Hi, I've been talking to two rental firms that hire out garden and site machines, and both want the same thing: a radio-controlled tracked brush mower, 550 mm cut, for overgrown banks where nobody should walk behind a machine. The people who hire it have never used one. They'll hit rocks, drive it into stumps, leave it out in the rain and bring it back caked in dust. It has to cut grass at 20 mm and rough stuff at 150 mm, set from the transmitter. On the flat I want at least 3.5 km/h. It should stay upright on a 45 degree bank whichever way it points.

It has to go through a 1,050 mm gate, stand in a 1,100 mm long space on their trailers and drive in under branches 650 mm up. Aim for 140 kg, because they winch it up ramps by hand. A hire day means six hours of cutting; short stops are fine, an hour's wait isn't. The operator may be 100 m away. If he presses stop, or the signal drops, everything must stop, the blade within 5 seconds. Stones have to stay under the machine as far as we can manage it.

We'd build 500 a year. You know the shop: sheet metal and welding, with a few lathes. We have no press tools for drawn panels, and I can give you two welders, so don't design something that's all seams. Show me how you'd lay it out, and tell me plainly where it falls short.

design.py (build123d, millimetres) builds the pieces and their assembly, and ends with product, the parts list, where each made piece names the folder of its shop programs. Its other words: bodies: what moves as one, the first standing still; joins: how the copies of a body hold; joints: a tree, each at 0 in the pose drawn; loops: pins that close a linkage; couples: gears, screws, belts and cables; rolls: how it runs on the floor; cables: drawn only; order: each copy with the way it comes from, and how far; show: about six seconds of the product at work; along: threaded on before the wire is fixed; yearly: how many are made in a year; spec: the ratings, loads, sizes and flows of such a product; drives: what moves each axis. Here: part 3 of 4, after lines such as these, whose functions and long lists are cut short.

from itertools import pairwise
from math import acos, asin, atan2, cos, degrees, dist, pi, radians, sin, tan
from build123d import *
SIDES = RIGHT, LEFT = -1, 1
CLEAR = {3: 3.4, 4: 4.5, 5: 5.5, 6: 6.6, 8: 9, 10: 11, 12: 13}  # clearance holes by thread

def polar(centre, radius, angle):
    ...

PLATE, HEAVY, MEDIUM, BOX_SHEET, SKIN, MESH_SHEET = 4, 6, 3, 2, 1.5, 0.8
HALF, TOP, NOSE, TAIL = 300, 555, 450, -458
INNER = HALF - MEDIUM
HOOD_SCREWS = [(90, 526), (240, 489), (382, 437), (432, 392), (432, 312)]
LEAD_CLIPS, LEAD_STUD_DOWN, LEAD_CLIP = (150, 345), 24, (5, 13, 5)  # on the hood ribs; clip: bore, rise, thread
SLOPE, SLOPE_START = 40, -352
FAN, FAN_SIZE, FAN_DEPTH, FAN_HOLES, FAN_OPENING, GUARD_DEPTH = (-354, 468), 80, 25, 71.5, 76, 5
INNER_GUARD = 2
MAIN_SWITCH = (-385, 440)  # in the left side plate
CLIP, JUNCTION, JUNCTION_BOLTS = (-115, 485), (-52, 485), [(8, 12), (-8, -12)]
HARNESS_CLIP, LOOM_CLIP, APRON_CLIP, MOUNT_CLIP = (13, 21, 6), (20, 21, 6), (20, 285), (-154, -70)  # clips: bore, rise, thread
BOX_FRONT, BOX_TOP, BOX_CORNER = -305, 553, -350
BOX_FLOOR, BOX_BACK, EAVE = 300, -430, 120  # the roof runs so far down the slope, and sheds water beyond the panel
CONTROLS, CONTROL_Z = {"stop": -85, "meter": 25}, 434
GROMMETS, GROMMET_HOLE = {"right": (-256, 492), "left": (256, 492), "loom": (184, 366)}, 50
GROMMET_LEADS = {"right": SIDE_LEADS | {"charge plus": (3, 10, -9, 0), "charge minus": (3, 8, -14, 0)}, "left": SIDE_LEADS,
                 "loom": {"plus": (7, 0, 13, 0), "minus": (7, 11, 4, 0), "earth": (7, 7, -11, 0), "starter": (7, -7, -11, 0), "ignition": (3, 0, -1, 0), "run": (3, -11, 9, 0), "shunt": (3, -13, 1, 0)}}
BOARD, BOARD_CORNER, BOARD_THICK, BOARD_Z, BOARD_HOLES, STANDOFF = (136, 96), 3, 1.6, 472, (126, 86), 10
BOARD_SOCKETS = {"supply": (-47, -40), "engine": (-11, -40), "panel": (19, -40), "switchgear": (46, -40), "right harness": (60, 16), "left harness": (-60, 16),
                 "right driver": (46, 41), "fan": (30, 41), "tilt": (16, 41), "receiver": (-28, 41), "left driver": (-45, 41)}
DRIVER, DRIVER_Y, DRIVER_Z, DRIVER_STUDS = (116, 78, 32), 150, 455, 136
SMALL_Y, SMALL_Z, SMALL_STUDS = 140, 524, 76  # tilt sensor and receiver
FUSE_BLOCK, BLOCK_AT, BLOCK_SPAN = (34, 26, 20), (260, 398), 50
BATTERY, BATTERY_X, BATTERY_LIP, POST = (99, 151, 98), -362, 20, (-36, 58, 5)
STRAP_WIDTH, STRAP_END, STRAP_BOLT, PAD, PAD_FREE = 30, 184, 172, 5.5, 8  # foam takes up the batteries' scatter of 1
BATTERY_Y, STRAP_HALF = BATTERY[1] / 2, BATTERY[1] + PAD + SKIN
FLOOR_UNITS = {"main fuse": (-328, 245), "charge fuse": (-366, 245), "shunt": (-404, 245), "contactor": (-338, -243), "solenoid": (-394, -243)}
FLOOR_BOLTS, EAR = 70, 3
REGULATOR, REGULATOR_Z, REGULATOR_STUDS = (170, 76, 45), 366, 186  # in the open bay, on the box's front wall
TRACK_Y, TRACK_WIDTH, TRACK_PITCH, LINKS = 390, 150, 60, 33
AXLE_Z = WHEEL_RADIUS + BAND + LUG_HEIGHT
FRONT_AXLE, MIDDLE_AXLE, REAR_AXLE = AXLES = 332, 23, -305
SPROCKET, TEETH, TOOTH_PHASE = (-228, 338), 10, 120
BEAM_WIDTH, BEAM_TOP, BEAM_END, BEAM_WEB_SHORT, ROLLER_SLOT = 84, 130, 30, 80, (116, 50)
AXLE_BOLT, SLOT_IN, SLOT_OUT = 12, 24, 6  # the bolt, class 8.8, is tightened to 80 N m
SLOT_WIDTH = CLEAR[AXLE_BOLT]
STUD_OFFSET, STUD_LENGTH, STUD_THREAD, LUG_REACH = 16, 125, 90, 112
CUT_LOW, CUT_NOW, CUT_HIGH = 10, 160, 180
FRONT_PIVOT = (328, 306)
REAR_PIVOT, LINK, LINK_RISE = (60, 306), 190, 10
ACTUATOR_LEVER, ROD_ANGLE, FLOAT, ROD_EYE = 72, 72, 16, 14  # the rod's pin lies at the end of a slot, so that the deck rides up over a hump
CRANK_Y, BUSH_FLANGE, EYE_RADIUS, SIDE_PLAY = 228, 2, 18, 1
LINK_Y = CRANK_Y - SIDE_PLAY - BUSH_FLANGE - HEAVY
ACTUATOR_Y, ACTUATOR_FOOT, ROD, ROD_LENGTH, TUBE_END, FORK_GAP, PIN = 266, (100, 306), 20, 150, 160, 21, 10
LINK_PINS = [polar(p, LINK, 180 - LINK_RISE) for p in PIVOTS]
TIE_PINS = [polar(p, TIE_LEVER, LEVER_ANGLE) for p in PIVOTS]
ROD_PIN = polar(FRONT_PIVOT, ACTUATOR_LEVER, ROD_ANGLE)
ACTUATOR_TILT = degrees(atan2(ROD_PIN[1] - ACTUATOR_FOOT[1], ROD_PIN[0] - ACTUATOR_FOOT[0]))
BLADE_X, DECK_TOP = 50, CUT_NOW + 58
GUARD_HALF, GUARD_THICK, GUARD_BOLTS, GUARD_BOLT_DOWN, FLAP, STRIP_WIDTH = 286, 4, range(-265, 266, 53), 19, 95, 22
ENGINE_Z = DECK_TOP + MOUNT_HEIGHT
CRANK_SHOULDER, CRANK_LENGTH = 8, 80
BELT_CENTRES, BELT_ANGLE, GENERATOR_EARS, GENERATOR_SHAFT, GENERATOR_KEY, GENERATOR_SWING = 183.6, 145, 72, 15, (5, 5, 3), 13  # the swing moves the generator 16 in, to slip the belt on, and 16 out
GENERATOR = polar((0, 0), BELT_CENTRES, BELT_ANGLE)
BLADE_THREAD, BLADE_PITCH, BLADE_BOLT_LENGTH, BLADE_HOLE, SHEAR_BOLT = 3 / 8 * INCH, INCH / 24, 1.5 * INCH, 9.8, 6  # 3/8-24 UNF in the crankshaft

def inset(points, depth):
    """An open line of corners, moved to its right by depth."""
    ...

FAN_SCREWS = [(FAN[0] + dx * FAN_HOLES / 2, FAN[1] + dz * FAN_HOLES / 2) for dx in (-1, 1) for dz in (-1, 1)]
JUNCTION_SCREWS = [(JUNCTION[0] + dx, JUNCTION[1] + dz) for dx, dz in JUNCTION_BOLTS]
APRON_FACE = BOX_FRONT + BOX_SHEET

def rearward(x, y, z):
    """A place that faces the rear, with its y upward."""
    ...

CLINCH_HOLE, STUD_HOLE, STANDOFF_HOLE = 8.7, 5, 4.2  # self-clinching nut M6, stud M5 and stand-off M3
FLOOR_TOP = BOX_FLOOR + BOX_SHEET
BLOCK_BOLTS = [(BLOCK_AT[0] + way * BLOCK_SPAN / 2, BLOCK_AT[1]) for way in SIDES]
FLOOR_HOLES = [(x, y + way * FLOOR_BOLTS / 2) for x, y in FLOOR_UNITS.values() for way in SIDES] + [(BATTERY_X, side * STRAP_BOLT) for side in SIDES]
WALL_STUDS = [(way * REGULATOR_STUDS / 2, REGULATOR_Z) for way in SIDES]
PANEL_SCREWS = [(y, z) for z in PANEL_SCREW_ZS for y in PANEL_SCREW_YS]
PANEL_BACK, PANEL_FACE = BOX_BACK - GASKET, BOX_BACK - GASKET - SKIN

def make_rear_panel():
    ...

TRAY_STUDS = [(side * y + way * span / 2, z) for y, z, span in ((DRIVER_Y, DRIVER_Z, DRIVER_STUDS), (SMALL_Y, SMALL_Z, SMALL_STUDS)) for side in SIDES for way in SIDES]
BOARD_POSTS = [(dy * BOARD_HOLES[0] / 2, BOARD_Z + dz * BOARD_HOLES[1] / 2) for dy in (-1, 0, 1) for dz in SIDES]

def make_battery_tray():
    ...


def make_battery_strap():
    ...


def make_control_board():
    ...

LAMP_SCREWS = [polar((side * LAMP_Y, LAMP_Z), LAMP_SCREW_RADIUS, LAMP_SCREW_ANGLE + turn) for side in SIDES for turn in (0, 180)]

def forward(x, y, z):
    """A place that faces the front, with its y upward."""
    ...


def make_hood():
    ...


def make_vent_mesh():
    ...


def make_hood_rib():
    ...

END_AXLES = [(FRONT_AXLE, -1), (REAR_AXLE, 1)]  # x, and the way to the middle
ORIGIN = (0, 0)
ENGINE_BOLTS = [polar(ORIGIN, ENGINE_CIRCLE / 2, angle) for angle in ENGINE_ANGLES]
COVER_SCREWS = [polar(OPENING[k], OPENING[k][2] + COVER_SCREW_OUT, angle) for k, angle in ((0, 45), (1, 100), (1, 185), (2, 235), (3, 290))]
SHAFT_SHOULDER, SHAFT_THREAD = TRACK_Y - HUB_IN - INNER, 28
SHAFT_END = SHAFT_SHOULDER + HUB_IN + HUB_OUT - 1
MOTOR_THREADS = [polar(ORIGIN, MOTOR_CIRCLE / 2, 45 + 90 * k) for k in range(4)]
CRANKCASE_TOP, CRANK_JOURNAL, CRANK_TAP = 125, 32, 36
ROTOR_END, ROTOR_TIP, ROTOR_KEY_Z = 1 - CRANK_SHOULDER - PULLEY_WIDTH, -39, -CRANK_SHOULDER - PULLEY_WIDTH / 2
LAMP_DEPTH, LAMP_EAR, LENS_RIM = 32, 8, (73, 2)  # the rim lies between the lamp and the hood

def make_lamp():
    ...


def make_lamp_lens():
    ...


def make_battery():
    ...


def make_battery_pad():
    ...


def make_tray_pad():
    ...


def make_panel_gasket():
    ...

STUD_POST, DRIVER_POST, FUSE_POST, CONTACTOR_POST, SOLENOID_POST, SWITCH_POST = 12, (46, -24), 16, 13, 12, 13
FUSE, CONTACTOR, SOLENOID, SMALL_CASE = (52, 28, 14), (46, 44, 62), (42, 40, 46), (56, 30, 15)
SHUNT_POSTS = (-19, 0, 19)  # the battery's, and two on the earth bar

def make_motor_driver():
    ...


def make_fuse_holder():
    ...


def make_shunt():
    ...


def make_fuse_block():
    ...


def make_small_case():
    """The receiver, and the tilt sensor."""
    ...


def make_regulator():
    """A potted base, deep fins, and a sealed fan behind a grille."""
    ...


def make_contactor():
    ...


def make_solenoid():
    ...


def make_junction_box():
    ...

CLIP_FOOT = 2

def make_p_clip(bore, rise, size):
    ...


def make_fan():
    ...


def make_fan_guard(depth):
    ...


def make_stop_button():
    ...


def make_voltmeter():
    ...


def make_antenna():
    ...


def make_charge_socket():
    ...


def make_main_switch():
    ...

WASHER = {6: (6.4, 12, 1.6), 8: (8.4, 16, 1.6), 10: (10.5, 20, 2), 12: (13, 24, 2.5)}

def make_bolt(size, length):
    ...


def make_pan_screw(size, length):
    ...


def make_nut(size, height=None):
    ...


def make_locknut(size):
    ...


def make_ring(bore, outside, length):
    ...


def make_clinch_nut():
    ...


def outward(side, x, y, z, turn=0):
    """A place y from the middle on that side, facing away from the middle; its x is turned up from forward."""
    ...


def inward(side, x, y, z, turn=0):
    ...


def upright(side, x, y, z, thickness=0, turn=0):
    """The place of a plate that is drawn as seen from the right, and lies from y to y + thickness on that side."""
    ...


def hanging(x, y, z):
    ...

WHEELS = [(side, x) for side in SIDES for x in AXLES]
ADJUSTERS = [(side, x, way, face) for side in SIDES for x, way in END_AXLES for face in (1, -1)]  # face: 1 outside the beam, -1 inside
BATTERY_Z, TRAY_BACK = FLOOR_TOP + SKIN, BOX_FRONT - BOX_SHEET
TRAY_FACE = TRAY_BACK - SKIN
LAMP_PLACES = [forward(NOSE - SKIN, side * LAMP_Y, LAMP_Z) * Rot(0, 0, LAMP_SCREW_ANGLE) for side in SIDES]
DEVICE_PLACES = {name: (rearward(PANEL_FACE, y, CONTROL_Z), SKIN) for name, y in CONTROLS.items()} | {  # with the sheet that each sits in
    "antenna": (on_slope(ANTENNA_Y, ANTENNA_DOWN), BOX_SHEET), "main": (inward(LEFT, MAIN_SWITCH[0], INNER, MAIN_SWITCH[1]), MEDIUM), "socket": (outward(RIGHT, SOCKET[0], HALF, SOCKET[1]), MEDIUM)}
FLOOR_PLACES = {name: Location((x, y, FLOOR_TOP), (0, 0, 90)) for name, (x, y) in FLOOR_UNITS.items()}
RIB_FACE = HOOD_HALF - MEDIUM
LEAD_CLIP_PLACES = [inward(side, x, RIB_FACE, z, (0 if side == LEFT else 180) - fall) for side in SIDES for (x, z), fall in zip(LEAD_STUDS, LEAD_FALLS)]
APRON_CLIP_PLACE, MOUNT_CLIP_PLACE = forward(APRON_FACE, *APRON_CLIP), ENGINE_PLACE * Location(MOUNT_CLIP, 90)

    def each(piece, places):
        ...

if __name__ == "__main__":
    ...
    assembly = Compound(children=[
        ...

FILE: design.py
        *each(make_ring(0, STUD_HOLE, 12), [rearward(TRAY_BACK, y, z) for y, z in TRAY_STUDS]),  # Tray stud
        *each(make_locknut(5), [rearward(TRAY_FACE - EAR, y, z) for y, z in TRAY_STUDS]),  # Tray nut
        *each(make_ring(3, STANDOFF_HOLE, STANDOFF), [rearward(TRAY_BACK, y, z) for y, z in BOARD_POSTS]),  # Stand-off
        rearward(TRAY_BACK - STANDOFF, 0, BOARD_Z) * make_control_board(),  # Control board-1
        *each(make_pan_screw(3, 6), [rearward(TRAY_BACK - STANDOFF - BOARD_THICK, y, z) for y, z in BOARD_POSTS]),  # Board screw, thread lock
        *each(make_motor_driver(), [rearward(TRAY_FACE, side * DRIVER_Y, DRIVER_Z) for side in SIDES]),  # Motor driver
        rearward(TRAY_FACE, -SMALL_Y, SMALL_Z) * make_small_case(),  # Tilt sensor-1
        rearward(TRAY_FACE, SMALL_Y, SMALL_Z) * make_small_case(),  # Receiver-1
        rearward(TRAY_BACK, *BLOCK_AT) * make_fuse_block(),  # Fuse block-1
        *each(make_bolt(6, 16), [forward(BOX_FRONT, y, z) for y, z in BLOCK_BOLTS]),  # Fuse block bolt
        *each(make_locknut(6), [rearward(TRAY_BACK - EAR, y, z) for y, z in BLOCK_BOLTS]),  # Fuse block nut
        Pos(BATTERY_X, 0, FLOOR_TOP) * make_battery_tray(),  # Battery tray-1
        *each(make_battery(), [Pos(BATTERY_X, side * BATTERY_Y, BATTERY_Z) for side in SIDES]),  # Battery
        Pos(BATTERY_X, 0, BATTERY_Z) * make_battery_pad(),  # Battery pad-1
        Pos(BATTERY_X - BATTERY[0] / 2 - PAD, 0, FLOOR_TOP + BATTERY_LIP) * make_tray_pad(),  # Tray pad-1
        Pos(BATTERY_X, 0, BATTERY_Z) * make_battery_strap(),  # Battery strap-1
        forward(BOX_FRONT, 0, REGULATOR_Z) * make_regulator(),  # Regulator-1
        *each(make_ring(0, STUD_HOLE, 12), [forward(TRAY_BACK, y, z) for y, z in WALL_STUDS]),  # Regulator stud
        *each(make_locknut(5), [forward(BOX_FRONT + EAR, y, z) for y, z in WALL_STUDS]),  # Regulator nut

        FLOOR_PLACES["main fuse"] * make_fuse_holder(),  # Main fuse-1
        FLOOR_PLACES["charge fuse"] * make_fuse_holder(),  # Charge fuse-1
        FLOOR_PLACES["shunt"] * make_shunt(),  # Shunt-1
        FLOOR_PLACES["contactor"] * make_contactor(),  # Contactor-1
        FLOOR_PLACES["solenoid"] * make_solenoid(),  # Starter solenoid-1
        *each(make_bolt(6, 16), [hanging(x, y, BOX_FLOOR) for x, y in FLOOR_HOLES]),  # Floor bolt
        *each(make_locknut(6), [Pos(x, y, FLOOR_TOP + EAR) for x, y in FLOOR_HOLES]),  # Floor nut
        inward(RIGHT, FAN[0], INNER, FAN[1]) * make_fan(),  # Fan-1
        outward(RIGHT, FAN[0], HALF, FAN[1]) * make_fan_guard(GUARD_DEPTH),  # Fan guard-1
        inward(RIGHT, FAN[0], INNER - FAN_DEPTH, FAN[1]) * make_fan_guard(INNER_GUARD),  # Inner fan guard-1
        *each(make_pan_screw(4, 45), [outward(RIGHT, x, HALF + GUARD_DEPTH, z) for x, z in FAN_SCREWS]),  # Fan screw
        *each(make_locknut(4), [inward(RIGHT, x, INNER - FAN_DEPTH - INNER_GUARD, z) for x, z in FAN_SCREWS]),  # Fan nut
        DEVICE_PLACES["socket"][0] * make_charge_socket(),  # Charge socket-1
        *each(make_junction_box(), [inward(side, JUNCTION[0], INNER, JUNCTION[1]) for side in SIDES]),  # Junction box
        *each(make_bolt(6, 12), [outward(side, x, HALF, z) for side in SIDES for x, z in JUNCTION_SCREWS]),  # Junction screw, thread lock
        *each(make_p_clip(*HARNESS_CLIP), [inward(side, CLIP[0], INNER, CLIP[1], 0 if side == LEFT else 180) for side in SIDES]),  # Harness clip
        *each(make_p_clip(*LOOM_CLIP), [APRON_CLIP_PLACE, MOUNT_CLIP_PLACE]),  # Loom clip
        *each(make_bolt(6, 16), [*(outward(side, CLIP[0], HALF, CLIP[1]) for side in SIDES), APRON_CLIP_PLACE * hanging(0, 0, -BOX_SHEET)]),  # Clip bolt
        *each(make_locknut(6), [*(inward(side, CLIP[0], INNER - CLIP_FOOT, CLIP[1]) for side in SIDES), APRON_CLIP_PLACE * Pos(0, 0, CLIP_FOOT)]),  # Clip nut
        MOUNT_CLIP_PLACE * Pos(0, 0, CLIP_FOOT) * make_bolt(6, 12),  # Clip screw, thread lock-1
        rearward(PANEL_BACK, 0, 0) * make_rear_panel(),  # Rear panel-1
        rearward(PANEL_BACK, 0, 0) * make_panel_gasket(),  # Panel gasket-1
        *each(make_bolt(6, 12), [rearward(PANEL_FACE - WASHER[6][2], y, z) for y, z in PANEL_SCREWS]),  # Panel screw, thread lock
        *each(make_ring(*WASHER[6]), [rearward(PANEL_FACE, y, z) for y, z in PANEL_SCREWS]),  # Panel washer
        DEVICE_PLACES["stop"][0] * make_stop_button(),  # Stop button-1
        DEVICE_PLACES["meter"][0] * make_voltmeter(),  # Voltmeter-1
        DEVICE_PLACES["antenna"][0] * make_antenna(),  # Antenna-1
        DEVICE_PLACES["main"][0] * make_main_switch(),  # Main switch-1
        *each(make_nut(22, 5), [place * hanging(0, 0, -sheet) for place, sheet in DEVICE_PLACES.values()]),  # Panel nut

        Location() * make_hood(),  # Hood-1
        Location() * make_vent_mesh(),  # Vent mesh-1
        *each(make_hood_rib(), [upright(side, 0, RIB_FACE, 0, MEDIUM) for side in SIDES]),  # Hood rib
        *each(make_clinch_nut(), [inward(side, x, RIB_FACE, z) for side in SIDES for x, z in HOOD_SCREWS]),  # Hood clinch nut
        *each(make_ring(0, STUD_HOLE, 12), [place * Pos(0, 0, -MEDIUM) for place in LEAD_CLIP_PLACES]),  # Lead clip stud
        *each(make_p_clip(*LEAD_CLIP), LEAD_CLIP_PLACES),  # Lead clip
        *each(make_locknut(5), [place * Pos(0, 0, CLIP_FOOT) for place in LEAD_CLIP_PLACES]),  # Lead clip nut
        *each(make_bolt(6, 12), [outward(side, x, HALF + WASHER[6][2], z) for side in SIDES for x, z in HOOD_SCREWS]),  # Hood screw, thread lock
        *each(make_ring(*WASHER[6]), [outward(side, x, HALF, z) for side in SIDES for x, z in HOOD_SCREWS]),  # Hood washer
        *each(make_lamp(), LAMP_PLACES),  # Lamp
        *each(make_lamp_lens(), LAMP_PLACES),  # Lamp lens
        *each(make_pan_screw(4, 16), [forward(NOSE, y, z) for y, z in LAMP_SCREWS]),  # Lamp screw
        *each(make_locknut(4), [rearward(NOSE - SKIN - LAMP_EAR, y, z) for y, z in LAMP_SCREWS]),  # Lamp nut
    ])


# The product

RED, BLACK, ZINC, BLACK_PLASTIC, RUBBER = "#e6222c paint", "black paint", "zinc steel", "black plastic", "black rubber"
S235, DC01, FREE_CUTTING, IRON = "mild steel S235", "steel DC01", "free-cutting steel 11SMnPb30", "ductile iron"
ENGINE = "petrol engine 196 cc 5.5 kW, vertical shaft 25 x 80, governed, with 24 V starter and guarded spark-arresting muffler, without recoil starter"  # its name plate; governed to 2800 rpm it gives 3.5 kW
GEARMOTOR = "brushless gear motor 24 V 800 W, 60 N m at 111 rpm, Hall sensor encoder, spring-applied brake with hand release"  # 3000 rpm through spur gears of 27:1
ACTUATOR = "linear actuator 24 V 60 W 1500 N 7 mm/s, stroke 64, self-locking screw, end switches, suppression capacitors"  # built to that stroke, so its switches end the lift
ALTERNATOR = "permanent-magnet generator 28 V 2200 W, three-phase"
SEALED_BEARING = "ball bearing 6204 2RS"
LAMP = "LED headlamp 24 V 9 W, 70 mm"
FUSE_LINK = "MIDI fuse 100 A in its holder"
SIDE_NAME, AXLE_NAME = {RIGHT: "right", LEFT: "left"}, dict(zip(AXLES, ("front idler", "middle roller", "rear idler")))
WHEEL_NAMES = [f"{SIDE_NAME[side]} {AXLE_NAME[x]}" for side, x in WHEELS]
UP, DOWN, AHEAD, ASTERN, ACROSS = [0, 0, 1], [0, 0, -1], [1, 0, 0], [-1, 0, 0], [0, 1, 0]
SLOPE_NORMAL = [-sin(radians(SLOPE)), 0, cos(radians(SLOPE))]
ROD_WAY = [cos(radians(ACTUATOR_TILT)), 0, sin(radians(ACTUATOR_TILT))]
LIFT_RANGE = [round(degrees(asin(sin(radians(LINK_RISE)) + (height - CUT_NOW) / LINK)) - LINK_RISE, 1) for height in (CUT_LOW, CUT_HIGH)]
ADJUSTER_RANGE = [-SLOT_IN - (SLOT_WIDTH - AXLE_BOLT) / 2, SLOT_OUT + (SLOT_WIDTH - AXLE_BOLT) / 2]
YOKE_SWING = degrees(atan2((CLEAR[10] - 10) / 2, LUG_REACH + HEAVY))  # on the slackened axle bolt one yoke swings against the other until its stud meets the lug
ROD_RANGE = [round(dist(ACTUATOR_FOOT, polar(FRONT_PIVOT, ACTUATOR_LEVER, ROD_ANGLE - turn)) - dist(ACTUATOR_FOOT, ROD_PIN), 1) for turn in LIFT_RANGE]


def made(name, material, finish, **more):
    return {name: {"folder": name.lower().replace(" ", "_"), "material": material, "finish": finish, **more}}


def bought(name, what, finish=None, grams=None, **more):
    return {name: {"bought": what, **({"finish": finish} if finish else {}), **({"grams": grams} if grams else {}), **more}}


def thread(male, size, pitch, start, end, place=ORIGIN):
    return {"male": male, "d": size, "pitch": pitch, "from": [*place, start], "to": [*place, end]}


def copies(name, *numbers):
    """The names of copies, by their numbers or ranges of them."""
    return [f"{name}-{n}" for number in numbers for n in (number if isinstance(number, range) else [number])]


def batch(name, size, k):
    """The k-th lot of so many copies, counted from 1."""
    return copies(name, range(size * (k - 1) + 1, size * k + 1))


def put(names, way=None, travel=40, **more):
    return {"put": [names] if isinstance(names, str) else names, **({"from": way, "travel": travel} if way else {}), **more}


def point(side, xz, y):
    return [xz[0], side * y, xz[1]]


def hinge(name, on, moves, at, axis=ACROSS, **more):
    return {"name": name, "type": "hinge", "on": on, "moves": moves, "at": at, "axis": axis, **more}


def nut_joint(nut, on, at, axis, pitch, way):
    """A nut that is run back so far along its thread."""
    return {"name": nut.lower(), "type": "screw", "on": on, "moves": nut.lower(), "at": at, "axis": axis, "pitch": pitch, "range": [0, round(360 * way / pitch)]}


def out(side):
    return [0, side, 0]


BARREL = [thread(True, 22, 1.5, 0, -14)]
PAIR = list(enumerate(SIDES, 1))

pieces = {
    **made("Right side plate", S235, RED), **made("Left side plate", S235, RED), **made("Rear box", DC01, RED), **made("Apron", DC01, RED), **made("Top rail", S235, RED), **made("Cross tube", S235, RED),
    **made("Side rail", S235, RED), **made("Motor pad", S235, RED), **made("Panel frame", DC01, RED), **made("Front post", S235, RED), **made("Pivot doubler", S235, RED),
    **made("Track beam", S235, RED), **made("Beam shelf", S235, RED), **made("Gusset", S235, RED), **made("Front gusset", S235, RED), **made("Adjuster lug", S235, RED),
    **made("Actuator ledge", S235, RED), **made("Actuator ear", S235, RED),
    **made("Hood", DC01, RED), **made("Vent mesh", DC01, "#a83038 paint"), **made("Hood rib", S235, RED), **made("Rear panel", DC01, RED),
    **made("Track wheel", IRON, BLACK), **made("Sprocket", IRON, BLACK), **made("Axle sleeve", FREE_CUTTING, ZINC), **made("Axle spacer", FREE_CUTTING, ZINC),
    **made("Bearing spacer", S235, ZINC), **made("Adjuster yoke", S235, ZINC), **made("Adjuster stud", "structural steel S355", ZINC, threads=[thread(True, 10, 1.5, STUD_LENGTH, STUD_LENGTH - STUD_THREAD)]),
    **made("Front crank", S235, BLACK), **made("Rear crank", S235, BLACK), **made("Lever cheek", S235, BLACK), **made("Cross bar", S235, BLACK), **made("Crank hub", S235, BLACK),
    **made("Tie rod", S235, BLACK), **made("Pivot sleeve", "steel C45", ZINC), **made("Link sleeve", "steel C45", ZINC), **made("Actuator pin", "steel C45", ZINC),
    **made("Deck", S235, BLACK), **made("Deck lug", S235, BLACK), **made("Engine mount", S235, BLACK), **made("Belt cover", DC01, BLACK), **made("Guard", "rubber EPDM", "dark grey rubber"), **made("Guard strip", S235, BLACK),
    **made("Blade", "alloy steel 42CrMo4", BLACK),
    **made("Blade hub", "steel C45", ZINC), **made("Engine pulley", FREE_CUTTING, ZINC), **made("Generator pulley", FREE_CUTTING, ZINC),
    **made("Electrics tray", "galvanised steel DX51D", ZINC), **made("Battery tray", "galvanised steel DX51D", ZINC), **made("Battery strap", "galvanised steel DX51D", ZINC),
    **made("Control board", "FR4", "green plastic"), **made("Rear gusset", S235, RED),

    **bought("Track", "rubber track 150 x 60 x 33 with steel cords and cores", "#3a3533 rubber", 8800, material="rubber NR"),
    **bought("Gearmotor", GEARMOTOR, "#202024 paint", 6300, material="aluminium A380", threads=[thread(False, 10, 1.5, 0, -16, place) for place in MOTOR_THREADS]),
    **bought("Gearmotor shaft", GEARMOTOR, "steel", 700, material="alloy steel 42CrMo4", threads=[thread(True, 16, 2, SHAFT_END + SHAFT_THREAD, SHAFT_END)]),
    **bought("Engine", ENGINE, "aluminium", 9700, material="aluminium A380", threads=[thread(False, 10, 1.5, 0, 28, place) for place in ENGINE_BOLTS]),
    **bought("Engine shroud", ENGINE, BLACK_PLASTIC, 1700, material="PA6-GF30"), **bought("Muffler", ENGINE, "blackened steel", 700),
    **bought("Crankshaft", ENGINE, "steel", 900, threads=[thread(False, BLADE_THREAD, BLADE_PITCH, -CRANK_LENGTH, CRANK_TAP - CRANK_LENGTH)]),
    **bought("Blade bolt, thread lock", "hexagon blade bolt 3/8-24 UNF x 1 1/2, grade 8", ZINC, 28, threads=[thread(True, BLADE_THREAD, BLADE_PITCH, -BLADE_BOLT_LENGTH, -2)]),
    **bought("Generator", ALTERNATOR, "aluminium", 2950, material="aluminium A380"), **bought("Generator rotor", ALTERNATOR, "steel", 1050, threads=[thread(True, 10, 1.5, ROTOR_TIP, ROTOR_END)]),
    **bought("V-belt", "cogged V-belt XPA 657", RUBBER, 70, material="rubber CR"),
    **bought("Actuator", ACTUATOR, "aluminium", 520, material="aluminium 6063-T6"), **bought("Actuator motor", ACTUATOR, "#38343a paint", 350), **bought("Actuator wiper", ACTUATOR, BLACK_PLASTIC, 15, material="PA6-GF30"),
    **bought("Actuator rod", ACTUATOR, "stainless steel", 180, material="stainless steel 304"),
    **bought("Lamp", LAMP, "chrome", 130, material="aluminium A380"),
    **bought("Lamp lens", LAMP, "clear", 20, material="PC"),
    **bought("Battery", "sealed lead-acid battery 12 V 12 Ah with M5 screw terminals", BLACK_PLASTIC, 3900, material="ABS"), **bought("Battery pad", "self-adhesive EPDM foam tape 30 x 8", RUBBER, 14, material="foam"),
    **bought("Tray pad", "self-adhesive EPDM foam tape 12 x 8", RUBBER, 4, material="foam"), **bought("Panel gasket", "self-adhesive EPDM foam tape 16 x 3", RUBBER, 11, material="foam"),
    **bought("Motor driver", "brushless motor controller 24 V 800 W, 70 A peak, with brake output", "aluminium", 480, material="aluminium 6063-T6"),
    **bought("Regulator", "sealed three-phase rectifier-regulator 28 V 80 A with fan, battery current limit by shunt, and run input that shorts the phases unless it is earthed", BLACK, 1200, material="aluminium A380"),
    **bought("Shunt", "shunt 150 A 50 mV with earth bar, three studs M6", BLACK_PLASTIC, 90), **bought("Tilt sensor", "two-axis tilt sensor 5 V, 60 degrees each way, for mounting on an upright wall", BLACK_PLASTIC, 40),
    **bought("Contactor", "DC contactor 24 V 150 A", BLACK_PLASTIC, 320), **bought("Starter solenoid", "starter solenoid 24 V 100 A", ZINC, 160),
    **bought("Main fuse", FUSE_LINK, BLACK_PLASTIC, 50), **bought("Charge fuse", FUSE_LINK, BLACK_PLASTIC, 50), **bought("Receiver", "radio receiver 2.4 GHz 5 V, 10 channels, with fail-safe and antenna socket", BLACK_PLASTIC, 25),
    **bought("Fuse block", "blade fuse block, three separate ways, 10 A each", BLACK_PLASTIC, 30),
    **bought("Main switch", "battery main switch 24 V 150 A", "red plastic", 120, threads=BARREL), **bought("Stop button", "emergency stop button 22 mm, 24 V 10 A, normally closed, latching", "red plastic", 50, threads=BARREL),
    **bought("Voltmeter", "panel voltmeter 22 mm, 24 V", BLACK_PLASTIC, 20, threads=BARREL),
    **bought("Antenna", "puck antenna 2.4 GHz", BLACK_PLASTIC, 35, threads=BARREL), **bought("Charge socket", "charging socket 24 V 10 A with cap", BLACK_PLASTIC, 35, threads=BARREL),
    **bought("Panel nut", "panel nut M22 x 1.5", BLACK_PLASTIC, 3, material="PA6", threads=[thread(False, 22, 1.5, 0, 5)]),
    **bought("Fan", "fan 80 x 25, 24 V 2 W", BLACK_PLASTIC, 80), **bought("Fan guard", "fan guard 80 with filter", "#26302a plastic", 20, material="PA6"), **bought("Inner fan guard", "fan guard 80", BLACK_PLASTIC, 10, material="PA6"),
    **bought("Junction box", "sealed junction box 24 V 10 A, 12 poles, with keyed plugs and brass inserts M6", BLACK_PLASTIC, 50,
             threads=[thread(False, 6, 1, 0, 12, (a * JUNCTION_BOLTS[0][0], b * JUNCTION_BOLTS[0][1])) for a in SIDES for b in SIDES]),
    **bought("Harness clip", "P-clip 13 mm", BLACK_PLASTIC, 3, material="PA6"), **bought("Loom clip", "P-clip 20 mm", BLACK_PLASTIC, 4, material="PA6"),
    **bought("Lead clip", "P-clip 5 mm", BLACK_PLASTIC, 1, material="PA6"),
    **{f"{name.title()} grommet": {"bought": f"split membrane grommet 50 x 2, pierced for {len(leads)} leads", "finish": RUBBER, "grams": 9, "material": "rubber EPDM"} for name, leads in GROMMET_LEADS.items()},
    **bought("Hood pin", "unhardened parallel pin ISO 2338 6 x 12", RED, 3, material=S235),

    **bought("Bearing outer ring", SEALED_BEARING, "steel", 70, material="bearing steel 100Cr6"), **bought("Bearing inner ring", SEALED_BEARING, "steel", 35, material="bearing steel 100Cr6"),
    **bought("Bar plug", "ribbed rubber tube plug 22", RUBBER, 4, material="rubber EPDM"),
    **bought("Wheel circlip", "circlip DIN 472 47 x 1.75", "blackened steel", 7, material="spring steel", flexible=True), **bought("Pin clip", "DIN6799 8"),
    **bought("Hub bush", "sintered bronze flanged bush 20 x 24 x 20", "bronze", 22, material="phosphor bronze"), **bought("Link bush", "sintered bronze flanged bush 16 x 20 x 8", "bronze", 10, material="phosphor bronze"),
    **bought("Sprocket key", "parallel key DIN 6885 A 8 x 7 x 32", "steel", 13), **bought("Crankshaft key", "parallel key DIN 6885 A 8 x 7 x 56", "steel", 24), **bought("Generator key", "parallel key DIN 6885 A 5 x 5 x 14", "steel", 3),
    **bought("Blade washer", "hardened mower blade washer 10.5 x 40 x 5, 38 HRC", ZINC, 46), **bought("Sprocket washer", "thick washer DIN 7349 16", ZINC, 48),
    **bought("Generator bolt", "short-neck carriage bolt ISO 8678 M8 x 25", ZINC, 16, threads=[thread(True, 8, 1.25, -25, -4)]),
    **{name: {"bought": what} for what, names in {
        "ISO4017 M12x110": ["Axle bolt"], "ISO4017 M12x100": ["Pivot bolt"], "ISO4017 M10x25": ["Gearmotor bolt, thread lock", "Engine bolt, thread lock"], "ISO4017 M10x35": ["Link bolt"],
        "ISO4017 M6x25": ["Guard bolt"], "ISO4017 M6x16": ["Floor bolt", "Clip bolt", "Fuse block bolt", "Shear bolt, thread lock"],
        "ISO4017 M6x12": ["Hood screw, thread lock", "Junction screw, thread lock", "Panel screw, thread lock", "Clip screw, thread lock"], "ISO4017 M6x10": ["Cover screw, thread lock", "Tray screw, thread lock"],
        "ISO7045 M4x45": ["Fan screw"], "ISO7045 M4x16": ["Lamp screw"], "ISO7045 M3x6": ["Board screw, thread lock"],
        "ISO7040 M16": ["Sprocket nut"], "ISO7040 M12": ["Axle nut", "Pivot nut"], "ISO7040 M10": ["Link nut"], "ISO7040 M8": ["Generator nut"],
        "ISO7040 M6": ["Guard nut", "Floor nut", "Clip nut", "Fuse block nut"], "ISO7040 M5": ["Tray nut", "Lead clip nut", "Regulator nut"], "ISO10511 M4": ["Fan nut", "Lamp nut"],
        "ISO4032 M10": ["Adjuster nut", "Adjuster jam nut", "Pulley nut, thread lock"],
        "ISO7089 M12": ["Axle washer", "Pivot washer"], "ISO7089 M10": ["Gearmotor washer", "Engine washer", "Pulley washer"], "ISO7089 M6": ["Hood washer", "Panel washer"],
        "CLINCH M6": ["Clinch nut", "Hood clinch nut", "Deck clinch nut"], "STUD M5x12": ["Tray stud", "Lead clip stud", "Regulator stud"], "STANDOFF M3x10": ["Stand-off"]}.items() for name in names},
}

GUARD_COUNT, COVER_COUNT, PANEL_COUNT, LINK_PIN = len(GUARD_BOLTS), len(COVER_SCREWS), len(PANEL_SCREWS), ("Link sleeve", "Link bolt", "Link nut")
ENGINE_UNIT = ["Engine-1", "Engine shroud-1", "Muffler-1"]
TRAY_NUTS, GROMMET_COPIES = copies("Clinch nut", range(PANEL_COUNT + 1, PANEL_COUNT + 4)), [f"{name.title()} grommet-1" for name in GROMMETS]
bodies = {
    "frame": ["Right side plate-1"],
    "front cranks": ["Cross bar-1", *copies("Bar plug", 1, 2), *copies("Front crank", 1, 2), *copies("Lever cheek", range(1, 5)), *copies("Crank hub", 1, 2), *copies("Hub bush", range(1, 5)),
                     *(copy for piece in LINK_PIN for copy in copies(piece, 1, 2, 5, 6)), *copies("Actuator pin", 3, 4), *copies("Pin clip", 3, 4)],
    "deck": ["Deck-1", *copies("Deck lug", range(1, 5)), *copies("Link bush", range(1, 5)), *copies("Guard", 1, 2), "Guard strip-1", *batch("Guard bolt", GUARD_COUNT, 1), *batch("Guard nut", GUARD_COUNT, 1),
             "Engine mount-1", *batch("Deck clinch nut", COVER_COUNT + 1, 1), "Belt cover-1", *batch("Cover screw, thread lock", COVER_COUNT, 1), *ENGINE_UNIT, *batch("Engine bolt, thread lock", 3, 1),
             *batch("Engine washer", 3, 1), "Generator-1", *copies("Generator bolt", 1, 2), *copies("Generator nut", 1, 2), "V-belt-1", "Loom clip-2", "Clip screw, thread lock-1"],
    "blade": ["Crankshaft-1", "Crankshaft key-1", "Engine pulley-1", "Blade hub-1", "Blade-1", "Blade washer-1", "Blade bolt, thread lock-1", *copies("Shear bolt, thread lock", 1, 2)],
    "generator rotor": ["Generator rotor-1", "Generator key-1", "Generator pulley-1", "Pulley washer-1", "Pulley nut, thread lock-1"],
}
joints = [
    hinge("lift", "frame", "front cranks", point(0, FRONT_PIVOT, 0), range=LIFT_RANGE),
    hinge("deck hanger", "front cranks", "deck", point(0, LINK_PINS[0], 0), range=[-LIFT_RANGE[1], -LIFT_RANGE[0]]),
    hinge("blade", "deck", "blade", [BLADE_X, 0, ENGINE_Z], DOWN),
    hinge("generator", "deck", "generator rotor", [BLADE_X + GENERATOR[0], GENERATOR[1], ENGINE_Z], DOWN),
]
couples = [{"follows": "generator", "drive": "blade", "between": ["Generator pulley-1", "Engine pulley-1"], "belt": "V-belt-1"}]
drives = [{"joint": "blade", "by": ["Engine-1", "Crankshaft-1"], "rated": 12, "peak": 13, "speed": 2800 * 6},
          {"joint": "lift", "by": ["Actuator-1", "Actuator rod-1"], "rated": 82, "peak": 164, "speed": 6, "brake": True}]  # rated: the actuator that leads, alone; peak: both
loops = []
joins = [["Hood-1", "Vent mesh-1", "weld"], ["Battery pad-1", "Battery strap-1", "glue"], ["Tray pad-1", "Battery tray-1", "glue"], ["Panel gasket-1", "Rear panel-1", "glue"],
         ["Rear box-1", "Panel frame-1", "weld"], ["Deck-1", "Engine mount-1", "weld"], ["Engine mount-1", f"Deck clinch nut-{COVER_COUNT + 1}", "press"]]

for k, side in PAIR:
    name, plate = SIDE_NAME[side], f"{SIDE_NAME[side].title()} side plate-1"
    bodies |= {
        f"{name} sprocket": [f"{piece}-{k}" for piece in ("Gearmotor shaft", "Sprocket key", "Sprocket", "Sprocket washer", "Sprocket nut")],
        f"{name} rear crank": [f"Rear crank-{k}", f"Crank hub-{k + 2}", *batch("Hub bush", 2, k + 2), *(copy for piece in LINK_PIN for copy in copies(piece, k + 2, k + 6))],
        f"{name} tie rod": [f"Tie rod-{k}", *copies("Link bush", k + 4, k + 6)],
        f"{name} actuator": [f"Actuator-{k}", f"Actuator motor-{k}", f"Actuator wiper-{k}"],
        f"{name} actuator rod": [f"Actuator rod-{k}"],
    }
    joints += [
        hinge(f"{name} track", "frame", f"{name} sprocket", point(side, SPROCKET, TRACK_Y)),
        hinge(f"{name} rear crank", "frame", f"{name} rear crank", point(side, REAR_PIVOT, CRANK_Y), range=LIFT_RANGE),
        hinge(f"{name} tie rod", "front cranks", f"{name} tie rod", point(side, TIE_PINS[0], LINK_Y), range=[-LIFT_RANGE[1], -LIFT_RANGE[0]]),
        hinge(f"{name} actuator", "frame", f"{name} actuator", point(side, ACTUATOR_FOOT, ACTUATOR_Y), range=[-4, 4]),
        {"name": f"{name} actuator rod", "type": "slide", "on": f"{name} actuator", "moves": f"{name} actuator rod", "at": point(side, ROD_PIN, ACTUATOR_Y), "axis": ROD_WAY, "range": ROD_RANGE},
    ]
    loops += [{"between": [f"{name} rear crank", "deck"], "at": point(side, LINK_PINS[1], LINK_Y), "axis": ACROSS},
              {"between": [f"{name} rear crank", f"{name} tie rod"], "at": point(side, TIE_PINS[1], LINK_Y), "axis": ACROSS},
              {"between": [f"{name} actuator rod", "front cranks"], "at": point(side, ROD_PIN, ACTUATOR_Y), "axis": ACROSS}]
    drives.append({"joint": f"{name} track", "by": [f"Gearmotor-{k}", f"Gearmotor shaft-{k}"], "rated": 60, "peak": 120, "speed": 666, "brake": True})
    doublers = copies("Pivot doubler", k, k + 2)
    joins += [[plate, other, "weld"] for other in ("Rear box-1", "Panel frame-1", "Apron-1", f"Top rail-{k}", f"Side rail-{k}", f"Motor pad-{k}", "Cross tube-1", "Cross tube-2", f"Beam shelf-{k}",
                                                   f"Actuator ledge-{k}", f"Front gusset-{k}", f"Front post-{k}", *batch("Gusset", 2, k), *doublers, *batch("Hood pin", 2, k))]
    joins += [[f"Side rail-{k}", other, "weld"] for other in ("Apron-1", "Cross tube-1", f"Actuator ledge-{k}", *doublers)]
    joins += [[f"Hood rib-{k}", insert, "press"] for insert in (*batch("Hood clinch nut", 5, k), *batch("Lead clip stud", 2, k))]
    joins += [[f"Beam shelf-{k}", other, "weld"] for other in (f"Track beam-{k}", f"Front gusset-{k}", f"Front post-{k}", *batch("Gusset", 2, k))]
    joins += [[f"Track beam-{k}", lug, "weld"] for lug in batch("Adjuster lug", 4, k)] + [[f"Actuator ledge-{k}", ear, "weld"] for ear in batch("Actuator ear", 2, k)]
    joins += [[shaft, lever, "weld"] for shaft in ("Cross bar-1", f"Crank hub-{k}") for lever in (f"Front crank-{k}", *batch("Lever cheek", 2, k))]
    joins += [[f"Crank hub-{k + 2}", f"Rear crank-{k}", "weld"], ["Hood-1", f"Hood rib-{k}", "weld"], ["Cross bar-1", f"Bar plug-{k}", "press"]]
    joins += [[f"Rear gusset-{k}", other, "weld"] for other in (plate, f"Beam shelf-{k}", f"Motor pad-{k}")]
    joins += [[f"Front post-{k}", f"Front gusset-{k}", "weld"], ["Rear box-1", f"Regulator stud-{k}", "press"]]
    joins += [[f"Tie rod-{k}", bush, "press"] for bush in copies("Link bush", k + 4, k + 6)]
for k in range(1, 5):
    joins += [["Deck-1", f"Deck lug-{k}", "weld"], [f"Deck lug-{k}", f"Link bush-{k}", "press"], [f"Actuator pin-{k}", f"Pin clip-{k}", "snap"]]
    joins += [[f"Crank hub-{k}", bush, "press"] for bush in batch("Hub bush", 2, k)]
for k in range(1, 9):
    joins += [[f"Adjuster yoke-{k}", f"Adjuster stud-{k}", "weld"], ["Electrics tray-1", f"Tray stud-{k}", "press"]]
joins += [["Panel frame-1", nut, "press"] for nut in batch("Clinch nut", PANEL_COUNT, 1)] + [["Electrics tray-1", nut, "press"] for nut in TRAY_NUTS]
joins += [["Deck-1", nut, "press"] for nut in batch("Deck clinch nut", COVER_COUNT, 1)]
joins += [["Rear box-1", grommet, "snap"] for grommet in GROMMET_COPIES] + [["Electrics tray-1", post, "press"] for post in batch("Stand-off", 6, 1)]
for k, ((side, x), name) in enumerate(zip(WHEELS, WHEEL_NAMES), 1):
    bodies[name] = [f"Track wheel-{k}", f"Wheel circlip-{k}", f"Bearing spacer-{k}", *batch("Bearing outer ring", 2, k)]
    carrier, centre = "frame" if x == MIDDLE_AXLE else f"{name} axle", [x, side * TRACK_Y, AXLE_Z]
    adjusters = [(n, way, face) for n, (on_side, at, way, face) in enumerate(ADJUSTERS, 1) if (on_side, at) == (side, x)]
    if adjusters:
        (outer, way, _), (inner, _, _) = adjusters
        yoke, nuts = f"{name} outer yoke", []
        for (n, _, face), on in zip(adjusters, (yoke, carrier)):
            stud = [x, side * (TRACK_Y + face * (BEAM_WIDTH / 2 + STUD_OFFSET)), AXLE_Z]
            nuts += [nut_joint(f"Adjuster nut-{n}", on, stud, [-way, 0, 0], 1.5, SLOT_IN + 1), nut_joint(f"Adjuster jam nut-{n}", on, stud, [way, 0, 0], 1.5, SLOT_OUT + 1)]
        bodies[carrier] = [f"Axle bolt-{k}", f"Axle nut-{k}", f"Axle sleeve-{k}", *batch("Axle spacer", 3, k), *batch("Bearing inner ring", 2, k), f"Adjuster yoke-{inner}", f"Adjuster stud-{inner}"]
        bodies[yoke] = [f"Adjuster yoke-{outer}", f"Adjuster stud-{outer}"]
        bodies |= {nut["moves"]: [nut["moves"].capitalize()] for nut in nuts}
        joints += [{"name": f"{name} adjuster", "type": "slide", "on": "frame", "moves": carrier, "at": centre, "axis": [-way, 0, 0], "range": ADJUSTER_RANGE,
                    "after": {nut["name"]: nut["range"][1] for nut in nuts}, "holds_by": [f"Adjuster nut-{inner}", f"Adjuster lug-{inner}"]},  # both faces of the beam hold alike
                   hinge(yoke, carrier, yoke, centre, range=[-YOKE_SWING, YOKE_SWING], holds_by=[f"Axle bolt-{k}", f"Adjuster yoke-{outer}"]), *nuts]
    joints.append(hinge(name, carrier, name, centre))
    number = SIDES.index(side) + 1
    couples.append({"follows": name, "drive": f"{SIDE_NAME[side]} track", "between": [f"Track wheel-{k}", f"Sprocket-{number}"], "belt": f"Track-{number}"})
    joins += [[f"Track wheel-{k}", ring, "press"] for ring in batch("Bearing outer ring", 2, k)] + [[f"Track wheel-{k}", f"Wheel circlip-{k}", "snap"]]


def frame_steps():
    steps = []
    for k, side in PAIR:
        lugs, name = batch("Adjuster lug", 4, k), SIDE_NAME[side]
        steps += [{"group": f"{name} side", "steps": [
            put(f"Track beam-{k}"), put(lugs[0::2], out(side)), put(lugs[1::2], out(-side)), put(f"Beam shelf-{k}", UP), put(f"{name.title()} side plate-1", out(-side)),
            put([*batch("Gusset", 2, k), f"Front gusset-{k}"], UP, 200), put([f"Top rail-{k}", f"Side rail-{k}"], out(-side)), put([f"Motor pad-{k}", f"Front post-{k}"], out(side)), put(f"Rear gusset-{k}", out(side), 70),
            put([*copies("Pivot doubler", k, k + 2), *batch("Hood pin", 2, k)], out(-side), 50),
            {"group": f"{name} fork", "steps": [put(f"Actuator ledge-{k}"), put(batch("Actuator ear", 2, k), UP)]}, put(f"@{name} fork", out(-side), 60)]}]
    box = [put("Rear box-1"), put(copies("Regulator stud", 1, 2), ASTERN, 15), {"group": "panel frame", "steps": [put("Panel frame-1"), put(batch("Clinch nut", PANEL_COUNT, 1), AHEAD, 10)]},
           put("@panel frame", path=[[-1, 0, -1], [-15, 0, -15], [-30, 0, 0]])]
    return [*steps, {"group": "box", "steps": box}, put("@right side"), put("@box", out(LEFT)), put(copies("Cross tube", 1, 2), out(LEFT)), put("Apron-1", out(LEFT)), put("@left side", out(LEFT), 60),
            put(GROMMET_COPIES, AHEAD, 20)]


def wheel_steps():
    steps, adjuster = [], 0
    for k, (side, x) in enumerate(WHEELS, 1):
        spacers, rings = batch("Axle spacer", 3, k), [[f"Bearing outer ring-{n}", f"Bearing inner ring-{n}"] for n in (2 * k - 1, 2 * k)]
        steps += [{"group": f"wheel {k}", "steps": [
            put(f"Track wheel-{k}"), put(rings[0], out(side), 60), put(f"Axle sleeve-{k}", out(side), 80), put([spacers[1], f"Bearing spacer-{k}"], out(side), 60), put(rings[1], out(side), 50),
            put(f"Wheel circlip-{k}", out(side), 30), put(spacers[2], out(side), 30), put(spacers[0], out(-side), 30)]}, put(f"@wheel {k}", DOWN, 120)]
        if x == MIDDLE_AXLE:
            washers = batch("Axle washer", 2, SIDES.index(side) + 1)
            steps += [put(washers[0], out(side), 10), put(washers[1], out(-side), 10)]
        else:
            way = dict(END_AXLES)[x]
            for adjuster in (adjuster + 1, adjuster + 2):
                steps += [{"group": f"adjuster {adjuster}", "steps": [put(f"Adjuster yoke-{adjuster}"), put(f"Adjuster stud-{adjuster}", [way, 0, 0], 20), put(f"Adjuster nut-{adjuster}", [way, 0, 0], 60)]},
                          put(f"@adjuster {adjuster}", [-way, 0, 0], 50), put(f"Adjuster jam nut-{adjuster}", [way, 0, 0], 42)]
        steps += [put(f"Axle bolt-{k}", out(side), 120), put(f"Axle nut-{k}", out(-side), 22)]
    return steps


def drive_steps():
    steps = []
    for k, side in PAIR:
        steps += [put([f"Gearmotor-{k}", f"Gearmotor shaft-{k}"], path=[[0, -side * 145, 0], [150, 0, 0], [0, -side * 40, 0], [0, 0, -600]]), put(batch("Gearmotor washer", 4, k), out(side), 10), put(batch("Gearmotor bolt, thread lock", 4, k), out(side), 25),
                  put(f"Sprocket key-{k}", point(0, polar(ORIGIN, 1, TOOTH_PHASE), 0), 15), put(f"Sprocket-{k}", out(side), 90),
                  put(f"Sprocket washer-{k}", out(side)), put(f"Sprocket nut-{k}", out(side))]
    return [*steps, put("Regulator-1", AHEAD, 80), put(copies("Regulator nut", 1, 2), AHEAD, 20)]


def lift_steps():
    def bushed(k, side):
        bushes = batch("Hub bush", 2, k)
        return [put(bushes[0], out(side), 25), put(bushes[1], out(-side), 25), put(f"Pivot sleeve-{k}", out(side), 85)]

    def bolted(k, side):
        return [put(f"Pivot bolt-{k}", out(side), 110), put(f"Pivot washer-{k}", out(-side), 25), put(f"Pivot nut-{k}", out(-side), 25)]

    front, steps = [put("Cross bar-1")], []
    for k, side in PAIR:
        front += [{"group": f"front crank {k}", "steps": [put(f"Crank hub-{k}"), put(f"Front crank-{k}", out(-side), 20), put(f"Lever cheek-{2 * k - 1}", out(side), 45), put(f"Lever cheek-{2 * k}", out(side), 20)]},
                  put(f"@front crank {k}", out(side), 70)]
    front += [step for k, side in PAIR for step in (*bushed(k, side), put(f"Bar plug-{k}", out(side), 20))]
    for k, side in PAIR:
        steps += [{"group": f"rear crank {k}", "steps": [put(f"Crank hub-{k + 2}"), put(f"Rear crank-{k}", out(-side), 20), *bushed(k + 2, side)]}, put(f"@rear crank {k}", out(-side), 100), *bolted(k + 2, side)]
    steps += [{"group": "front cranks", "steps": front}, put("@front cranks", path=[[25, 0, 25], [0, 0, 250]])]
    for k, side in PAIR:
        steps += [*bolted(k, side), {"group": f"tie rod {k}", "steps": [put(f"Tie rod-{k}"), put(copies("Link bush", k + 4, k + 6), out(side), 15)]}, put(f"@tie rod {k}", out(-side), 30),
                  *link_steps(side, k + 4, k + 6)]
    return steps


def link_steps(side, *numbers):
    inboard, outboard = [[0, -side * 20, 0], [0, 0, 55], [30, 0, 0], [0, 0, 220]], [[0, side * 38, 0], [0, 0, 100], [20, -side * 30, 0], [0, 0, 150]]
    return [put(copies("Link sleeve", *numbers), path=inboard), put(copies("Link bolt", *numbers), path=outboard), put(copies("Link nut", *numbers), path=inboard)]


def deck_steps():
    key_way = [*polar(ORIGIN, 1, BELT_ANGLE), 0]
    bolt_ways = [[[0, 0, -28], [*polar(ORIGIN, way * 30, BELT_ANGLE + 90), 0], [0, 0, -100]] for way in (1, -1)]
    deck = [put("Deck-1"), put([*batch("Deck lug", 4, 1), *batch("Deck clinch nut", COVER_COUNT, 1)], UP),
            {"group": "engine mount", "steps": [put("Engine mount-1"), put(f"Deck clinch nut-{COVER_COUNT + 1}", DOWN, 60)]}, put("@engine mount", UP, 150),
            *(put(copies("Link bush", k, k + 2), out(side), 15) for k, side in PAIR), put("Loom clip-2", UP), put("Clip screw, thread lock-1", UP, 20),
            put(["Generator-1", "Generator rotor-1"], UP, 60), *(put(f"Generator bolt-{k}", path=way) for k, way in enumerate(bolt_ways, 1)), put(copies("Generator nut", 1, 2), UP, 15),
            put([*ENGINE_UNIT, "Crankshaft-1"], UP, 100), put(batch("Engine washer", 3, 1), DOWN, 70), put(batch("Engine bolt, thread lock", 3, 1), DOWN, 80),
            put("Crankshaft key-1", path=[[15, 0, 0], [0, 0, -120]]), put("Generator key-1", path=[[10 * v for v in key_way], [0, 0, -80]]), put("Engine pulley-1", DOWN, 80), put("Generator pulley-1", DOWN, 60),
            put("Pulley washer-1", DOWN, 40), put("Pulley nut, thread lock-1", DOWN, 40), put("V-belt-1", in_place="wound"),
            put("Belt cover-1", DOWN, 70), put(batch("Cover screw, thread lock", COVER_COUNT, 1), DOWN, 20),
            put("Blade hub-1", DOWN, 80), put("Blade-1", DOWN), put(copies("Shear bolt, thread lock", 1, 2), DOWN, 25), put("Blade washer-1", DOWN, 10), put("Blade bolt, thread lock-1", DOWN, 50),
            put("Guard-1", AHEAD, 10), put("Guard-2", AHEAD, 10), put("Guard strip-1", AHEAD, 10), put(batch("Guard bolt", GUARD_COUNT, 1), AHEAD, 30),
            put(batch("Guard nut", GUARD_COUNT, 1), path=[[-14, 0, 0], [0, 0, -80]])]
    steps = [{"group": "deck", "steps": deck}, put("@deck", DOWN, 450)]
    for k, side in PAIR:
        steps += [*link_steps(side, k, k + 2), put([f"Actuator-{k}", f"Actuator motor-{k}", f"Actuator wiper-{k}", f"Actuator rod-{k}"], UP, 260),
                  put(f"Actuator pin-{k}", path=[[0, -side * 80, 0], [0, 0, 260]]), put(f"Actuator pin-{k + 2}", out(side), 50), put(copies("Pin clip", k, k + 2), UP, 20)]
    return steps

def electric_steps():
    tray = [put("Electrics tray-1"), put(TRAY_NUTS, ASTERN, 10), put([*batch("Tray stud", 8, 1), *batch("Stand-off", 6, 1)], AHEAD, 15),
            put([*copies("Motor driver", 1, 2), "Tilt sensor-1", "Receiver-1", "Control board-1"], ASTERN, 20), put([*batch("Tray nut", 8, 1), *batch("Board screw, thread lock", 6, 1)], ASTERN, 15)]
    steps = [{"group": "tray", "steps": tray}, put("@tray", path=[[-8, 0, 0], [0, 0, -96], [-160, 0, 0]]), put(batch("Tray screw, thread lock", 3, 1), AHEAD, 20),
             put("Fan-1", path=[[0, 32, 0], [0, 0, -70], [-150, 0, 0]]), put("Fan guard-1", out(RIGHT), 10), put("Inner fan guard-1", path=[[0, 10, 0], [0, 0, -70], [-150, 0, 0]]),
             put(batch("Fan screw", 4, 1), out(RIGHT), 50), put(batch("Fan nut", 4, 1), path=[[0, 20, 0], [0, 0, -70], [-150, 0, 0]]),
             put("Charge socket-1", out(RIGHT), 30), put("Panel nut-5", out(LEFT), 22),
             put("Antenna-1", SLOPE_NORMAL, 25), put("Panel nut-3", path=[[-25 * v for v in SLOPE_NORMAL], [0, 0, -80], [-100, 0, 0]]),
             put("Fuse block-1", path=[[-30, 0, 0], [0, -40, 0], [-120, 0, 0]]), put(copies("Fuse block bolt", 1, 2), AHEAD, 20), put(copies("Fuse block nut", 1, 2), path=[[-30, 0, 0], [0, -40, 0], [-120, 0, 0]]),
             put("Loom clip-1", AHEAD), put("Clip bolt-3", ASTERN, 20), put("Clip nut-3", path=[[50, 0, 0], [0, 0, 320]])]
    for k, side in PAIR:
        steps += [put([f"Junction box-{k}", f"Harness clip-{k}"], out(-side), 30), put([*batch("Junction screw, thread lock", 2, k), f"Clip bolt-{k}"], out(side), 20), put(f"Clip nut-{k}", out(-side), 20)]
    return steps


def rear_steps():
    def through_hatch(side, rise=4):
        return [[0, 0, rise], [0, -side * 30, 0], [-150, 0, 0]]

    panel = [put("Rear panel-1"), put("Panel gasket-1", AHEAD, 10), put(["Stop button-1", "Voltmeter-1"], ASTERN, 50), put(batch("Panel nut", 2, 1), AHEAD, 50)]
    pack = [put("Battery tray-1"), put("Tray pad-1", UP), put("Battery-1", UP), put("Battery-2", UP), {"group": "strap", "steps": [put("Battery strap-1"), put("Battery pad-1", DOWN, 110)]}, put("@strap", UP, 110)]
    count = 2 * len(FLOOR_UNITS)
    return [*(put(unit, path=through_hatch(LEFT)) for unit in ("Main fuse-1", "Charge fuse-1", "Shunt-1")), *(put(unit, path=through_hatch(RIGHT)) for unit in ("Contactor-1", "Starter solenoid-1")),
            put(batch("Floor bolt", count, 1), DOWN, 20), put(batch("Floor nut", 6, 1), path=through_hatch(LEFT, 40)), put(copies("Floor nut", range(7, count + 1)), path=through_hatch(RIGHT, 80)),
            put("Main switch-1", path=[[0, -60, 0], [0, 0, -50], [-100, 0, 0]]), put("Panel nut-4", out(LEFT)),
            {"group": "batteries", "steps": pack}, put("@batteries", path=[[-1, 0, 1], [-140, 0, 0]]),
            put(copies("Floor bolt", count + 1, count + 2), DOWN, 20), put(copies("Floor nut", count + 1, count + 2), path=[[0, 0, 25], [-130, 0, 0]]),
            {"group": "panel", "steps": panel}, put("@panel", ASTERN, 80), put(batch("Panel washer", PANEL_COUNT, 1), ASTERN, 15), put(batch("Panel screw, thread lock", PANEL_COUNT, 1), ASTERN, 20)]


def hood_steps():
    hood = [put("Hood-1"), put("Vent mesh-1", DOWN), *(put(f"Hood rib-{k}", out(side), 20) for k, side in PAIR),
            *(step for k, side in PAIR for step in (put(batch("Hood clinch nut", 5, k), out(-side), 10), put(batch("Lead clip stud", 2, k), out(side), 15),
                                                    put(batch("Lead clip", 2, k), out(-side), 15), put(batch("Lead clip nut", 2, k), out(-side), 15))),
            *(put([f"Lamp-{k}", f"Lamp lens-{k}"], ASTERN, 50) for k, _ in PAIR), put(batch("Lamp screw", 4, 1), AHEAD, 20), put(batch("Lamp nut", 4, 1), ASTERN, 30)]
    steps = [{"group": "hood", "steps": hood}, put("@hood", UP, 300)]
    for k, side in PAIR:
        steps += [put(batch("Hood washer", 5, k), out(side), 10), put(batch("Hood screw, thread lock", 5, k), out(side), 20)]
    return steps


def cable(d, finish, *corners, bend=None):
    """A cable along a line of corners, each rounded as far as its legs and bend allow; a body's name says what carries the corners after it."""
    body, carriers, places = "frame", [], []
    for corner in corners:
        if isinstance(corner, str):
            body = corner
        else:
            carriers.append(body)
            places.append(Vector(corner))
    legs = [b - a for a, b in pairwise(places)]
    ways = [leg.normalized() for leg in legs]
    turns = [0, *(tan(radians(a.get_angle(b)) / 2) for a, b in pairwise(ways)), 0]
    radii = [0.95 * leg.length / (a + b) for leg, (a, b) in zip(legs, pairwise(turns))]
    through = [(carriers[0], places[0], ways[0])]
    for k in range(1, len(legs)):
        cut = turns[k] * min(radii[k - 1], radii[k], bend or 15 * d)
        through += [(carriers[k], places[k] - ways[k - 1] * cut, ways[k - 1]), (carriers[k], places[k] + ways[k] * cut, ways[k])]
    through.append((carriers[-1], places[-1], ways[-1]))
    return {"d": d, "finish": finish, "through": [[body, [round(v, 1) for v in place], [round(v, 3) for v in way]] for body, place, way in through]}


def socket(name, back, aside=0):
    """The plug in a socket of the control board, and the corner so far behind the rear box's front wall."""
    x, y = BOARD_SOCKETS[name]
    return [(TRAY_BACK - depth, aside - x, BOARD_Z + y) for depth in (STANDOFF + BOARD_THICK + 7, back)]


def floor_posts(name, size, reach):
    x, y = FLOOR_UNITS[name]
    return [(x, y + side * reach, FLOOR_TOP + size[2] + STUD_POST) for side in SIDES]


def through(grommet, lead, inside, outside):
    """The corners of a lead on either side of its hole in a grommet, so far from the wall."""
    (y, z), (_, outward_by, up, rise) = GROMMETS[grommet], GROMMET_LEADS[grommet][lead]
    corners = [polar((BOX_FRONT - BOX_SHEET / 2, z + up), way, rise) for way in (-inside, outside)]
    return [(x, y + (RIGHT if grommet == "right" else LEFT) * outward_by, height) for x, height in corners]


def loom(angle, start=None):
    """A strand of the loom to the engine, round a loop that is slack at every cutting height and through the clip on the engine mount.
    Five strands lie round a thin one, at their angles; they come through the apron's clip, or from start."""
    bore, rise, _ = LOOM_CLIP
    aside, up = ORIGIN if angle is None else polar(ORIGIN, 6, angle)
    fixed, moving = (APRON_FACE + bore / 2 + CLIP_FOOT, APRON_CLIP[1] + rise), (BLADE_X + MOUNT_CLIP[0] - rise, ENGINE_Z + bore / 2 + CLIP_FOOT)
    line = [(fixed[0], APRON_CLIP[0] + 45, fixed[1]), (fixed[0], LOOM_LOOP, fixed[1]), (moving[0], LOOM_LOOP, moving[1]), (moving[0], MOUNT_CLIP[1] + 45, moving[1])]
    strand = [(p.X, p.Y, corner[2] + up) for p, corner in zip(inset([corner[:2] for corner in line], aside), line)]
    return [*([start, (start[0], strand[1][1], start[2] - 10)] if start else strand[:2]), "deck", *strand[2:]]


def panel_terminal(device, depth, aside=0):
    """The terminals of a device in the rear panel, and the corner before them."""
    return [(x, CONTROLS[device] + aside, CONTROL_Z) for x in (-376, PANEL_FACE + depth)]


def lamp_lead(side):
    """The corners on either side of each clip on the hood's rib."""
    bore, rise, _ = LEAD_CLIP
    places = LEAD_CLIP_PLACES[:2] if side == RIGHT else LEAD_CLIP_PLACES[2:]
    return [tuple((place * Pos(side * along, rise, bore / 2 + CLIP_FOOT)).position) for place in places for along in (-20, 20)]


def sided(side, *corners):
    return [corner if isinstance(corner, str) else (corner[0], side * corner[1], corner[2]) for corner in corners]


PLUS, MINUS, ORANGE, SIGNAL = "red rubber", RUBBER, "#f08c50 rubber", "grey rubber"
BATTERY_MINUS, LINK_PLUS, LINK_MINUS, BATTERY_PLUS = [(BATTERY_X + POST[0], side * BATTERY_Y + way * POST[1], BATTERY_Z + BATTERY[2] + POST[2]) for side in SIDES for way in SIDES]
FUSE_IN, FUSE_OUT = floor_posts("main fuse", FUSE, FUSE_POST)
CHARGE_FUSE_IN, CHARGE_FUSE_OUT = floor_posts("charge fuse", FUSE, FUSE_POST)
SHUNT_IN, EARTH, OUTER_EARTH = [(FLOOR_UNITS["shunt"][0], FLOOR_UNITS["shunt"][1] + way, FUSE_IN[2]) for way in SHUNT_POSTS]
SWITCH_OUT, SWITCH_IN = [(MAIN_SWITCH[0] + side * SWITCH_POST, INNER - 44, MAIN_SWITCH[1]) for side in SIDES]
CONTACTOR_IN, CONTACTOR_OUT = floor_posts("contactor", CONTACTOR, CONTACTOR_POST)
SOLENOID_IN, SOLENOID_OUT = floor_posts("solenoid", SOLENOID, SOLENOID_POST)
RIGHT_PLUS, RIGHT_MINUS, LEFT_PLUS, LEFT_MINUS = [(TRAY_FACE - DRIVER[2] - STUD_POST, side * DRIVER_Y + way * DRIVER_POST[0], DRIVER_Z + DRIVER_POST[1]) for side in SIDES for way in SIDES]
REGULATOR_END, REGULATOR_LEADS, LOOM_LOOP, LOOM_BEND = REGULATOR[0] / 2, BOX_FRONT + 8, -180, 40
LIFT_IN, LIFT_OUT, AUXILIARY_IN, AUXILIARY_OUT, CHARGE_IN, CHARGE_OUT = [(TRAY_BACK - FUSE_BLOCK[2], BLOCK_AT[0] + 11 * way, BLOCK_AT[1] + 7 * end) for way in (-1, 0, 1) for end in SIDES]
SMALL_FACE = TRAY_FACE - SMALL_CASE[2]

# Rails
#   24 V battery: two 12 V 12 Ah blocks in series, through the 100 A main fuse and the main switch to the contactor, 16 mm2. The charging socket feeds it before the switch, through a 10 A fuse.
#   Earth: each heavy return has its lug on the earth bar, and one 16 mm2 cable goes on through the shunt to the battery.
#   28 V charge: generator (2200 W, 65 A a phase, three cores of 16 mm2) to the rectifier-regulator, and through the 100 A charge fuse to the battery side of the main fuse; 80 A, 16 mm2.
#     The regulator reads the shunt, and holds what goes into the battery to 3.6 A.
#   24 V traction: from the contactor to each motor driver, 33 A lasting and 70 A at peak, 10 mm2.
#   24 V lift: from the traction rail through a 10 A fuse to the board's two lift relays (16 A), 6 A, 1.5 mm2.
#   24 V auxiliary: from the main switch through a 10 A fuse to the control board and its 5 A fuse, 3.5 A, 1.5 mm2.
#   5 V logic: converter on the control board, 0.5 A, for the controller, the receiver and the tilt sensor.
# Loads and inputs
#   Track motors: a driver each; phases (3 x 6 mm2) and Hall sensors in one black sleeve. Speed, direction and enable come from the board by a signal lead.
#   Motor brakes (0.5 A each): each driver's own brake output, signal lead, board, side harness, junction box, orange lead. A driver that trips sets its brake; the controller reads that and stops the other.
#   Lift actuators (2.5 A each): two reversing relays, side harness, junction box, actuator lead; their end switches are inside.
#   Headlamps (0.4 A each): lamp relay, side harness, junction box, lamp lead.
#   Starter motor: starter relay, solenoid, starter cable; back by the engine's earth cable. Only the transmitter's start channel closes the relay.
#   Ignition: earthed by the ignition relay when it drops. The same lead gives the engine's speed: the controller slows the tracks when it sags, so the blade is served first.
#   Blade brake: the ignition relay earths the regulator's run lead only while it is held. At every stop, by radio, by a lost signal or by the button, the shorted generator brakes the blade.
#   Stop button: normally closed, it feeds every relay coil. It drops the contactor, and with it tracks, lift and brakes, and the ignition relay.
#   Tilt sensor: nose up beyond 35 degrees the controller lets the machine only back down. Downhill it slows the tracks when braking lifts the rail over 29 V.
#   Voltmeter, fan (0.1 A), receiver (serial, with fail-safe) and its antenna: a lead each. No two kinds of lead have the same plug.
cables = [
    cable(7, PLUS, BATTERY_PLUS, (-392, 165, 428), (-352, 214, 404), (-330, 224, 372), FUSE_IN),
    cable(7, MINUS, LINK_PLUS, (-398, 0, 413), LINK_MINUS),
    cable(7, PLUS, FUSE_OUT, (-352, 250, 368), (-372, 222, 428), SWITCH_IN),
    cable(7, PLUS, SWITCH_OUT, (-404, 215, 436), (-415, 160, 413), (-415, -165, 413), (-365, -250, 405), CONTACTOR_IN),
    cable(7, PLUS, CONTACTOR_IN, (-368, -256, 380), SOLENOID_IN),
    cable(6, PLUS, CONTACTOR_OUT, (-348, -222, 402), RIGHT_PLUS),
    cable(6, PLUS, CONTACTOR_OUT, (-356, -185, 414), (-358, 70, 414), LEFT_PLUS),
    cable(7, MINUS, BATTERY_MINUS, (-406, -115, 421), (-419, -90, 420), (-419, 190, 420), (-416, 222, 380), SHUNT_IN),
    cable(6, MINUS, OUTER_EARTH, (-388, 250, 385), (-380, 205, 420), LEFT_MINUS),
    cable(6, MINUS, OUTER_EARTH, (-402, 250, 385), (-392, 190, 408), (-368, 150, 415), (-368, -75, 415), RIGHT_MINUS),
    cable(7, PLUS, (REGULATOR_LEADS, REGULATOR_END, 394), (-268, 135, 392), *through("loom", "plus", 34, 40)[::-1], (-360, 222, 380), CHARGE_FUSE_IN),
    cable(7, PLUS, CHARGE_FUSE_OUT, (-347, 245, 340), FUSE_IN),
    cable(7, MINUS, (REGULATOR_LEADS, REGULATOR_END, 384), (-262, 145, 376), *through("loom", "minus", 76, 44)[::-1], (-398, 240, 366), EARTH),
    cable(3, SIGNAL, (REGULATOR_LEADS, REGULATOR_END, 350), (-286, 130, 360), *through("loom", "shunt", 22, 16)[::-1], (-332, 168, 336), (-345, 194, 334), (-394, 222, 336), (-394, 222, FLOOR_TOP + FUSE[2]), bend=12),
